Subject: Needle thrust bearing for mower gearboxes, 25 x 42 x 2

We supply gearbox parts to farm mower builders and their spares trade. We need a flat needle thrust bearing to sit behind the bevel gear, where there is only the room of a plain washer. It comes without washers and runs directly on our two faces. We will need 500,000 a year.

It must interchange with others on the ISO 3031 boundary sizes: bore 25 E12 on our 25 h8 shaft, outside 42 c13, height 2 mm (0 to -0.010). Our faces are hardened to at least 58 HRC and ground, flat between diameters of 29 and 41 mm. The housing recess is 43 mm, rough turned, and the bearing must not rub on it.

The steady thrust is 3,000 N at 1,500 rpm, one face turning and the other still, and we want 1,200 hours at 90% survival. When the blades hit a stump the thrust reaches 12,000 N; we ask for a static safety factor of at least 3. There is no radial load. Unloaded, the shaft can reach 6,000 rpm in either direction. Gear oil reaches the bearing from the shaft and has to get through to the housing. The oil runs from -30 to +100 °C.

Fitters put it in blind, with oily hands. It must arrive as one unit, work either way up, and lose nothing when shaken on either face. The clutch starts and stops the shaft all day, so keep the bearing under 8 g.

The work would go to a bearing factory with the usual range: turning, milling, grinding, pressing, cold forming, moulding, welding, heat treatment and surface finishing, with suppliers of strip, bar, wire, castings, sintered parts and plastics.

The designer's answer:

## What the faces and the loads leave open

The interface fixes the bore, the outside and the 2 mm height, so the rollers are 2 mm in diameter. Their number and length are free, and so is whatever keeps them apart and in place.

- **Life:** 1,200 h at 1,500 rpm is 108 million turns at 3,000 N.
- **Shock:** 12,000 N. I design for 13,400 N.
- **Speed:** at 6,000 rpm the roller set goes round at half that, 3,000 rpm. A 0.12 g roller at 17.25 mm radius then pulls outward with about 0.2 N.
- **Handling:** every roller has to be captive on both faces.

## How many rollers, and how long

The ISO 281 rating is fc x L^(7/9) x Z^(3/4) x D^(29/27). With fc about 156, 4.3 mm of length between the corners and 30 rollers, it is 13.1 kN. Life is (13.1/3)^(10/3) = 136 million turns, or about 1,500 h.

| Option | Result | Verdict |
|---|---|---|
| 24 rollers, 4.8 long | 11.1 kN, about 865 h | Too short a life |
| 30 rollers, 4.8 long | 13.1 kN, about 1,500 h; bars 1.25 mm at the narrowest | Chosen |
| 36 rollers, 4.8 long | Bars about 0.7 mm, barely over two sheet thicknesses | More life than needed, weak bars |
| Rollers 5.8 long | From the 29 mm diameter they reach a radius of 20.3; the rim outside them needs 0.96 more, and the limit is 20.93 | Doesn't fit |

The rollers stand 12 degrees apart on a pitch radius of 17.25 mm.

## Holding a 2 mm roller from both sides

| Cage | For | Against |
|---|---|---|
| Solid ring 1.7 mm high | Simple shape | About 7.5 g, or 11 g with rollers: over the limit |
| Two pressed halves | Easy to fill | A million pressings a year, and a joint to close |
| Moulded polyamide | Light, springy | Ages in hot gear oil; tab life would need proving |
| One sheet pressed into waves | One piece, light, tabs above and below | Rollers must be snapped in |

I take the waved sheet. Its crests lie above the roller axes and its valley below, so one pocket cut straight through gives tabs on both faces. The sloping webs cross the axis height, and there the pocket edges steer the roller.

The sheet is 0.32 mm thick and the formed height is 1.7 mm, so the rollers stand 0.15 mm proud on each face. The crest's lower face is then 0.53 mm above the axis, where the roller's half-width is 0.85 mm against a half-opening of 0.95. With 0.5 mm sheet those figures would be 0.35 and 0.94, and the tabs would rub before the guide edges did.

## Pocket widths that turn freely yet hold

- **Guide edges:** 2.09 mm apart, 0.09 mm side play.
- **Crest tabs:** 1.90 mm apart, 1.1 mm long at each end of the pocket.
- **Valley tabs:** 1.91 mm apart, 1.2 mm long at mid-length. The rollers enter here, because a bar twists and springs most easily at mid-span.
- **Length:** 4.95 mm, 0.15 mm end play.
- **Corners:** 0.25 mm radius, to ease the bar roots that the snap strains.

One punch cuts the whole pocket, with its widths and length held to ±0.04 mm.

## Rings that stop a tipping roller

A loose roller can tip and slide under a ring. A single outer wall at the 41.7 mm outside diameter would have its inner face at a radius of 20.53 mm. The shortest roller, 4.62 mm, could then slide until its inner end was 1.13 mm past the pocket's inner end, clear of the 1.1 mm tab. So the rim is doubled back: its inner leg stops the roller at a radius of about 19.9 mm, with some 0.6 mm of tab still over the other end. The outer leg makes the outside diameter. The seam is one sheet wide, so that a tool nose can stand in it while the rim is folded.

At the inside, the web of an oil groove does the same job. An upright wall round the bore guides the cage on the shaft with about 0.8 mm of straight height, where a plain cut edge would give 0.32 mm. The rough recess guides nothing.

## Rollers that share the thrust

At 3,000 N each roller's share is 100 N, which squeezes it by only about 1.5 µm (Palmgren's line-contact formula, both faces). In a set with 10 µm of spread, the thin rollers would carry nothing. So rollers are sorted into five groups of 2 µm, and one bearing takes one group.

The flank is straight for 3.0 mm and falls away gently toward each end, so that no edge bears on the raceway. At 13,400 N the even share is 447 N, which squeezes a roller by about 5.8 µm. The thickest in a 2 µm group is squeezed about 1 µm more and takes some 530 N. Carried on the straight part alone, that is 177 N/mm and about 2,530 MPa, against the 4,000 MPa on which static ratings rest.

## Materials and processes at half a million a year

That volume means 15 million rollers, so both pieces get hard tooling.

| Piece | Material | Process | What it asks of the shape |
|---|---|---|---|
| Cage | DC01 strip, 0.32 mm | Blank, press waves, hem rim, pierce pockets, carbonitride, tumble, blacken and oil | Inside bends of 0.2 mm in the waves; webs 8 degrees off upright; pockets pierced last, since forming would stretch them; hem folded while soft |
| Needle roller | 100Cr6 wire | Crop, head, through-harden, through-feed grind, polish, sort, oil | Cylinder, eased by a few µm toward each end; corners formed in the header, not ground |

The cage's hard case is thin, about 0.06 mm, so the tabs keep a tough core. No finished parts are bought, only strip and wire.

## Filling the cage

1. Lay the hardened cage crests down in a nest that supports its rings.
2. Load the feeder with one diameter group.
3. Index pocket by pocket under one ram, and snap each roller past the valley tabs. A seated roller can then give way to the one bar that springs toward it. Both its neighbours must never go in on the same stroke.
4. Check for empty pockets, shake on both faces, gauge the bore, demagnetise, oil and pack.

## Check against the brief

| Target | Verdict |
|---|---|
| Bore 25 E12, outside 42 c13 | Met: 25.04 to 25.25 and 41.48 to 41.87 mm |
| Height 2 mm, 0 to -0.010 | Met by the roller diameter, 1.990 to 2.000 mm |
| Contact within 29 to 41 mm | Met: 29.1 to 39.9 mm with all play taken up |
| Clear of the 43 mm recess | Met: at least 0.42 mm |
| 1,200 h at 3,000 N | To be tested: ISO 281 gives about 1,250 h with the shortest, thinnest rollers and 0.3 mm corners, only 4% over, and rollers 2 µm apart don't share 3,000 N evenly. The life with uneven shares must be worked out before release; if it falls short, the bearing needs narrower diameter groups or more rollers |
| Static safety of 3 at 12,000 N | Met: 220 x 30 x 4.02 x 1.99 = 52.8 kN, a factor of 4.4, for the shortest, thinnest rollers with corners as large as 0.3 mm |
| 6,000 rpm, unloaded | To be tested: with no thrust at all the rollers can skid, and I estimate that it takes about 27 N to prevent it. Unless the test shows no skid damage, the gearbox needs a spring that keeps this thrust on; the buyer has still to be asked whether one fits |
| Oil passes through | Gaps of 0.15 mm a face; flow to be tested |
| -30 to +100 °C | Steel throughout; to be tested in the oil |
| Either way up | Met: with the cage midway between the raceways, rollers stand at least 0.095 mm proud on both faces |
| Nothing lost when shaken | To be tested on every bearing |
| Under 8 g | Met: 804 mm³ of steel, 6.3 g |

Weak spots that remain:

- **Thin catch.** The thinnest roller in the widest pocket is caught by only 0.02 mm a side at the valley. For a tipping roller I estimate 0.013 mm, and almost nothing if the cage is also at its full 1.8 mm height. Hence the shake test. That only sorts out bad bearings, so the upper limit on the valley width or the cage height must also come down until every roller is surely caught.
- **Loose ends.** End play reaches 0.37 mm with the shortest roller in the longest pocket.
- **Low stand-out.** With the cage 1.8 mm high, the thinnest rollers stand only 0.095 mm proud.
- **Tabs can rub.** When the cage lies on one raceway, a tab touches the roller before the guide edge does. How far this wears them in 1,200 h has to be checked in the life test.
- **Hard snap.** In the tightest pocket I estimate nearly 1,600 MPa at the skin of a pocket corner, against about 1,700 MPa that the case should bear. This needs testing, and if corners crack, their radius must grow.

design.py (build123d, millimetres) builds the pieces and their assembly, and ends with product, the parts list, where each made piece names the folder of its shop programs. Its other words: bodies: what moves as one, the first standing still; joints: a tree, each at 0 in the pose drawn; order: each copy with the way it comes from, and how far; show: about six seconds of the product at work; slack: loose by nature, but captive; spins: how it spins; part_of: the larger machine; carries: the load of its use; yearly: how many are made in a year; spec: the ratings, loads, sizes and flows of such a product; tolerances: datums, sizes and fits that matter, by piece.

FILE: design.py
"""Needle roller and cage thrust assembly, 25 x 42 x 2: thirty rollers snapped into a one-piece pressed cage."""
from math import cos, pi, radians, sin, tan

from build123d import *


# Needle rollers: ISO 3096, 2 x 4.8, flat ends, grade 2
ROLLER_D = 2
ROLLER_L = 4.8
ROLLER_CORNER = 0.25
RELIEF_L = 0.9  # from each end face
RELIEF = 0.005  # the flank falls this far toward the end face, so that no edge bears on the raceway
GAUGE = 0.002  # all rollers of one bearing come from one diameter group this wide
GAUGES = 5  # groups, from ROLLER_D down
ROLLER_SHORT = 0.18  # length h13
ROLLERS = 30
PITCH_R = 17.25
AXIS_Z = ROLLER_D / 2
ANGLES = [i * 360 / ROLLERS for i in range(ROLLERS)]

# Cage
BORE_D = 25.15  # ISO 3031: 25 E12, runs on a 25 h8 shaft
OUTSIDE_D = 41.7  # ISO 3031: 42 c13
SHEET = 0.32  # strip thickness
CAGE_H = 1.7
LEVEL = (CAGE_H - SHEET) / 2  # middle of the sheet on the crests
BEND_R = 0.2  # inside
LIP_H = 1.4  # wall round the bore
LIP_TOP = LIP_H - CAGE_H / 2
GROOVE_R = 14.3  # middle of the web between oil groove and inner crest
VALLEY_W = 2  # between the middles of the two guide webs
WEB_SLOPE = 8
RIM_H = 1.5  # outer leg of the hem
RIM_TOP = RIM_H - CAGE_H / 2
SEAM = SHEET  # an open hem: the press keeps a nose one sheet thick in the seam
SKIRT_SLOPE = 3  # inner leg of the hem: draft for that nose; it also stops a roller that tips outward
EDGE_R = 0.1  # on the cut edges of bore wall and rim

# Pockets: the guide edges steer the roller, the tabs above and below its axis keep it in
POCKET_L = ROLLER_L + 0.15
GUIDE_W = ROLLER_D + 0.09
CREST_GAP = ROLLER_D - 0.1
VALLEY_GAP = ROLLER_D - 0.09  # the bars twist and spring aside at mid-span to let the roller in
CREST_TAB_L = 1.1  # still covers the shortest roller when that tips and slides under the far ring
VALLEY_TAB_L = 1.2  # pair of tabs under the roller
TAB_RAMP = 0.15
POCKET_CORNER = 0.25  # eases the roots of the bars, which the snap strains most
POCKET_LIMIT = 0.04  # plus or minus, on a pocket's widths and length: at both limits the roller turns and stays in
POCKET_PLACE = 0.12  # plus or minus, of a whole pocket round the ring
POCKET_SHIFT = 0.05  # plus or minus, across the waves, which the piercing tool itself sizes

RATED_THRUST = 13400
SHOW_TURN = 135


def pocket_corners():
    """One pocket about its centre, x outward: three tabs and two guide edges a side."""
    end, valley = POCKET_L / 2, VALLEY_TAB_L / 2
    crest = end - CREST_TAB_L
    quarter = [(end, CREST_GAP / 2), (crest, CREST_GAP / 2), (crest - TAB_RAMP, GUIDE_W / 2),
               (valley + TAB_RAMP, GUIDE_W / 2), (valley, VALLEY_GAP / 2)]
    side = quarter + [(-x, y) for x, y in reversed(quarter)]
    return side + [(-x, -y) for x, y in side]


def cage_section(rim_open=0):
    """Radial section, z = 0 at the rollers' axes: bore wall, groove, crest, valley, crest, skirt, doubled rim.
    Before it is hemmed, the rim's outer leg leans outward by rim_open degrees."""
    lean = LEVEL * tan(radians(WEB_SLOPE))
    lip_r, rim_r = (BORE_D + SHEET) / 2, (OUTSIDE_D - SHEET) / 2
    web_in, web_out = PITCH_R - VALLEY_W / 2, PITCH_R + VALLEY_W / 2
    fold_r = (SHEET + SEAM) / 2
    fold_z = fold_r - LEVEL
    with BuildSketch(Plane.XZ) as section:
        with BuildLine():
            # fold under the rim
            fold = CenterArc((rim_r - fold_r, fold_z), fold_r, 180 + SKIRT_SLOPE, 180 - SKIRT_SLOPE - rim_open)
            rim = PolarLine(fold @ 1, RIM_TOP - fold_z + fold_r * radians(rim_open), 90 - rim_open)
            foot = fold @ 0
            waves = FilletPolyline(
                (lip_r, LIP_TOP), (lip_r, -LEVEL),
                (GROOVE_R - lean, -LEVEL), (GROOVE_R + lean, LEVEL),
                (web_in - lean, LEVEL), (web_in + lean, -LEVEL),
                (web_out - lean, -LEVEL), (web_out + lean, LEVEL),
                (foot.X - (LEVEL - foot.Y) * tan(radians(SKIRT_SLOPE)), LEVEL), foot,
                radius=BEND_R + SHEET / 2)
        trace(line_width=SHEET)
        if not rim_open:  # the hemming stroke coins both cut edges round
            for cut_edge in (waves @ 0, rim @ 1):
                fillet(section.vertices().sort_by_distance(cut_edge)[:2], EDGE_R)
    return section.sketch


def make_cage():
    section = cage_section()
    with BuildPart() as cage:
        revolve(section, Axis.Z)
        with BuildSketch() as pockets:
            with PolarLocations(PITCH_R, ROLLERS):
                Polygon(*pocket_corners(), align=None)
            fillet(pockets.vertices(), POCKET_CORNER)
        extrude(amount=CAGE_H, both=True, mode=Mode.SUBTRACT)
    return cage.part


def roller_section():
    """Half section as (r, z): a straight middle, and at each end a relief that blends into the corner."""
    radius, end = ROLLER_D / 2, ROLLER_L / 2
    with BuildSketch(Plane.XZ) as section:
        with BuildLine():
            middle = Line((radius, 0), (radius, end - RELIEF_L))
            relief = TangentArc(middle @ 1, (radius - RELIEF, end), tangent=middle % 1)
            Polyline(relief @ 1, (0, end), (0, 0), middle @ 0)
        make_face()
        fillet(section.vertices().sort_by_distance((radius, end))[0], ROLLER_CORNER)
        mirror(about=Plane.XZ)
    return section.sketch


def make_needle_roller():
    section = roller_section()
    with BuildPart() as roller:
        revolve(section, Axis.Z)
    return roller.part


if __name__ == "__main__":
    cage, roller = make_cage(), make_needle_roller()
    assembly = Compound(children=[
        Location((0, 0, AXIS_Z)) * cage,  # Cage-1
        *[Rot(0, 0, a) * Location((PITCH_R, 0, AXIS_Z), (0, 90, 0)) * roller for a in ANGLES],  # Needle roller
    ])

RADIALS = {n: (cos(radians(a)), sin(radians(a))) for n, a in enumerate(ANGLES, 1)}
NEEDLES = [f"Needle roller-{n}" for n in RADIALS]
# Gauging points: under the valley and on the outer crest of the first bar, and on a crest tab of the first pocket
UNDERSIDE, TOP = ([r * cos(pi / ROLLERS), r * sin(pi / ROLLERS), z]
                  for r, z in ((PITCH_R, -CAGE_H / 2), (PITCH_R + (POCKET_L - CREST_TAB_L) / 2, CAGE_H / 2)))
POCKET_SIDE = [PITCH_R - (POCKET_L - CREST_TAB_L) / 2, -CREST_GAP / 2, LEVEL]
# Go and no-go sizes of every pocket, after hardening
POCKET_SIZES = {name: [round(size - POCKET_LIMIT, 2), round(size + POCKET_LIMIT, 2)] for name, size in (
    ("across_crest_tabs", CREST_GAP), ("across_guide_edges", GUIDE_W),
    ("across_valley_tabs", VALLEY_GAP), ("length", POCKET_L))}

product = {
    "name": "Needle roller thrust bearing 25 x 42 x 2",
    "yearly": 500000,
    "part_of": "mower gearbox",  # its shaft and both hardened raceways belong to the machine
    "pieces": {
        "Cage": {"folder": "cage", "material": "steel DC01", "finish": "#706665 steel"},
        "Needle roller": {"folder": "needle_roller", "material": "bearing steel 100Cr6", "finish": "#8e8687 steel"},
    },
    "bodies": {"cage": ["Cage-1"], **{f"roller {n}": [copy] for n, copy in enumerate(NEEDLES, 1)}},
    # Each roller is captive but floats in its pocket, 0.2 up and down, until the raceways close on it.
    "joints": [{"name": f"needle {n}", "type": "hinge", "on": "cage", "moves": f"roller {n}", "slack": True,
                "at": [PITCH_R * x, PITCH_R * y, AXIS_Z], "axis": [x, y, 0]} for n, (x, y) in RADIALS.items()],
    "spins": {"axis": [0, 0, 1], "at": [0, 0, AXIS_Z]},
    "order": [
        {"put": ["Cage-1"]},
        # The feeder holds one diameter group at a time. The cage indexes under one ram, which snaps the rollers
        # past the valley tabs one by one, so that a seated roller can give way to the bar that springs toward it.
        *[{"put": [needle], "from": [0, 0, -1], "travel": 5} for needle in NEEDLES],
    ],
    "show": [{"move": {"spin": SHOW_TURN, **{f"needle {n}": -SHOW_TURN * PITCH_R / AXIS_Z for n in RADIALS}},
              "seconds": 6, "steady": True}],
    "carries": [{"on": NEEDLES, "newtons": RATED_THRUST}],
    "tolerances": {
        "Cage": {"datums": [UNDERSIDE, [BORE_D / 2, 0, 0]],
                 "features": [{"at": [BORE_D / 2, 0, 0], "size": [-0.11, 0.1]},  # 25 E12
                              {"at": [OUTSIDE_D / 2, 0, 0], "size": [-0.22, 0.17]},  # 42 c13
                              {"at": TOP, "place": 0.1},  # never pinched by the raceways
                              # Every pocket, as pierced: the press sets its place, and one punch all its sizes.
                              {"at": POCKET_SIDE, "place": POCKET_PLACE, "across_waves": POCKET_SHIFT, **POCKET_SIZES}]},
        # ISO 3096, grade 2: sorted into groups, and each bearing filled from one group
        "Needle roller": {"features": [{"at": [ROLLER_D / 2, 0, 0], "size": [-GAUGES * GAUGE, 0], "ra": 0.2,
                                        "within_one_bearing": GAUGE, "roundness": GAUGE / 2, "length": [-ROLLER_SHORT, 0]}]},
    },
    "spec": {"size": [42, 42, 2], "grams": 7, "rpm": 7500, "celsius": [-40, 120]},
}
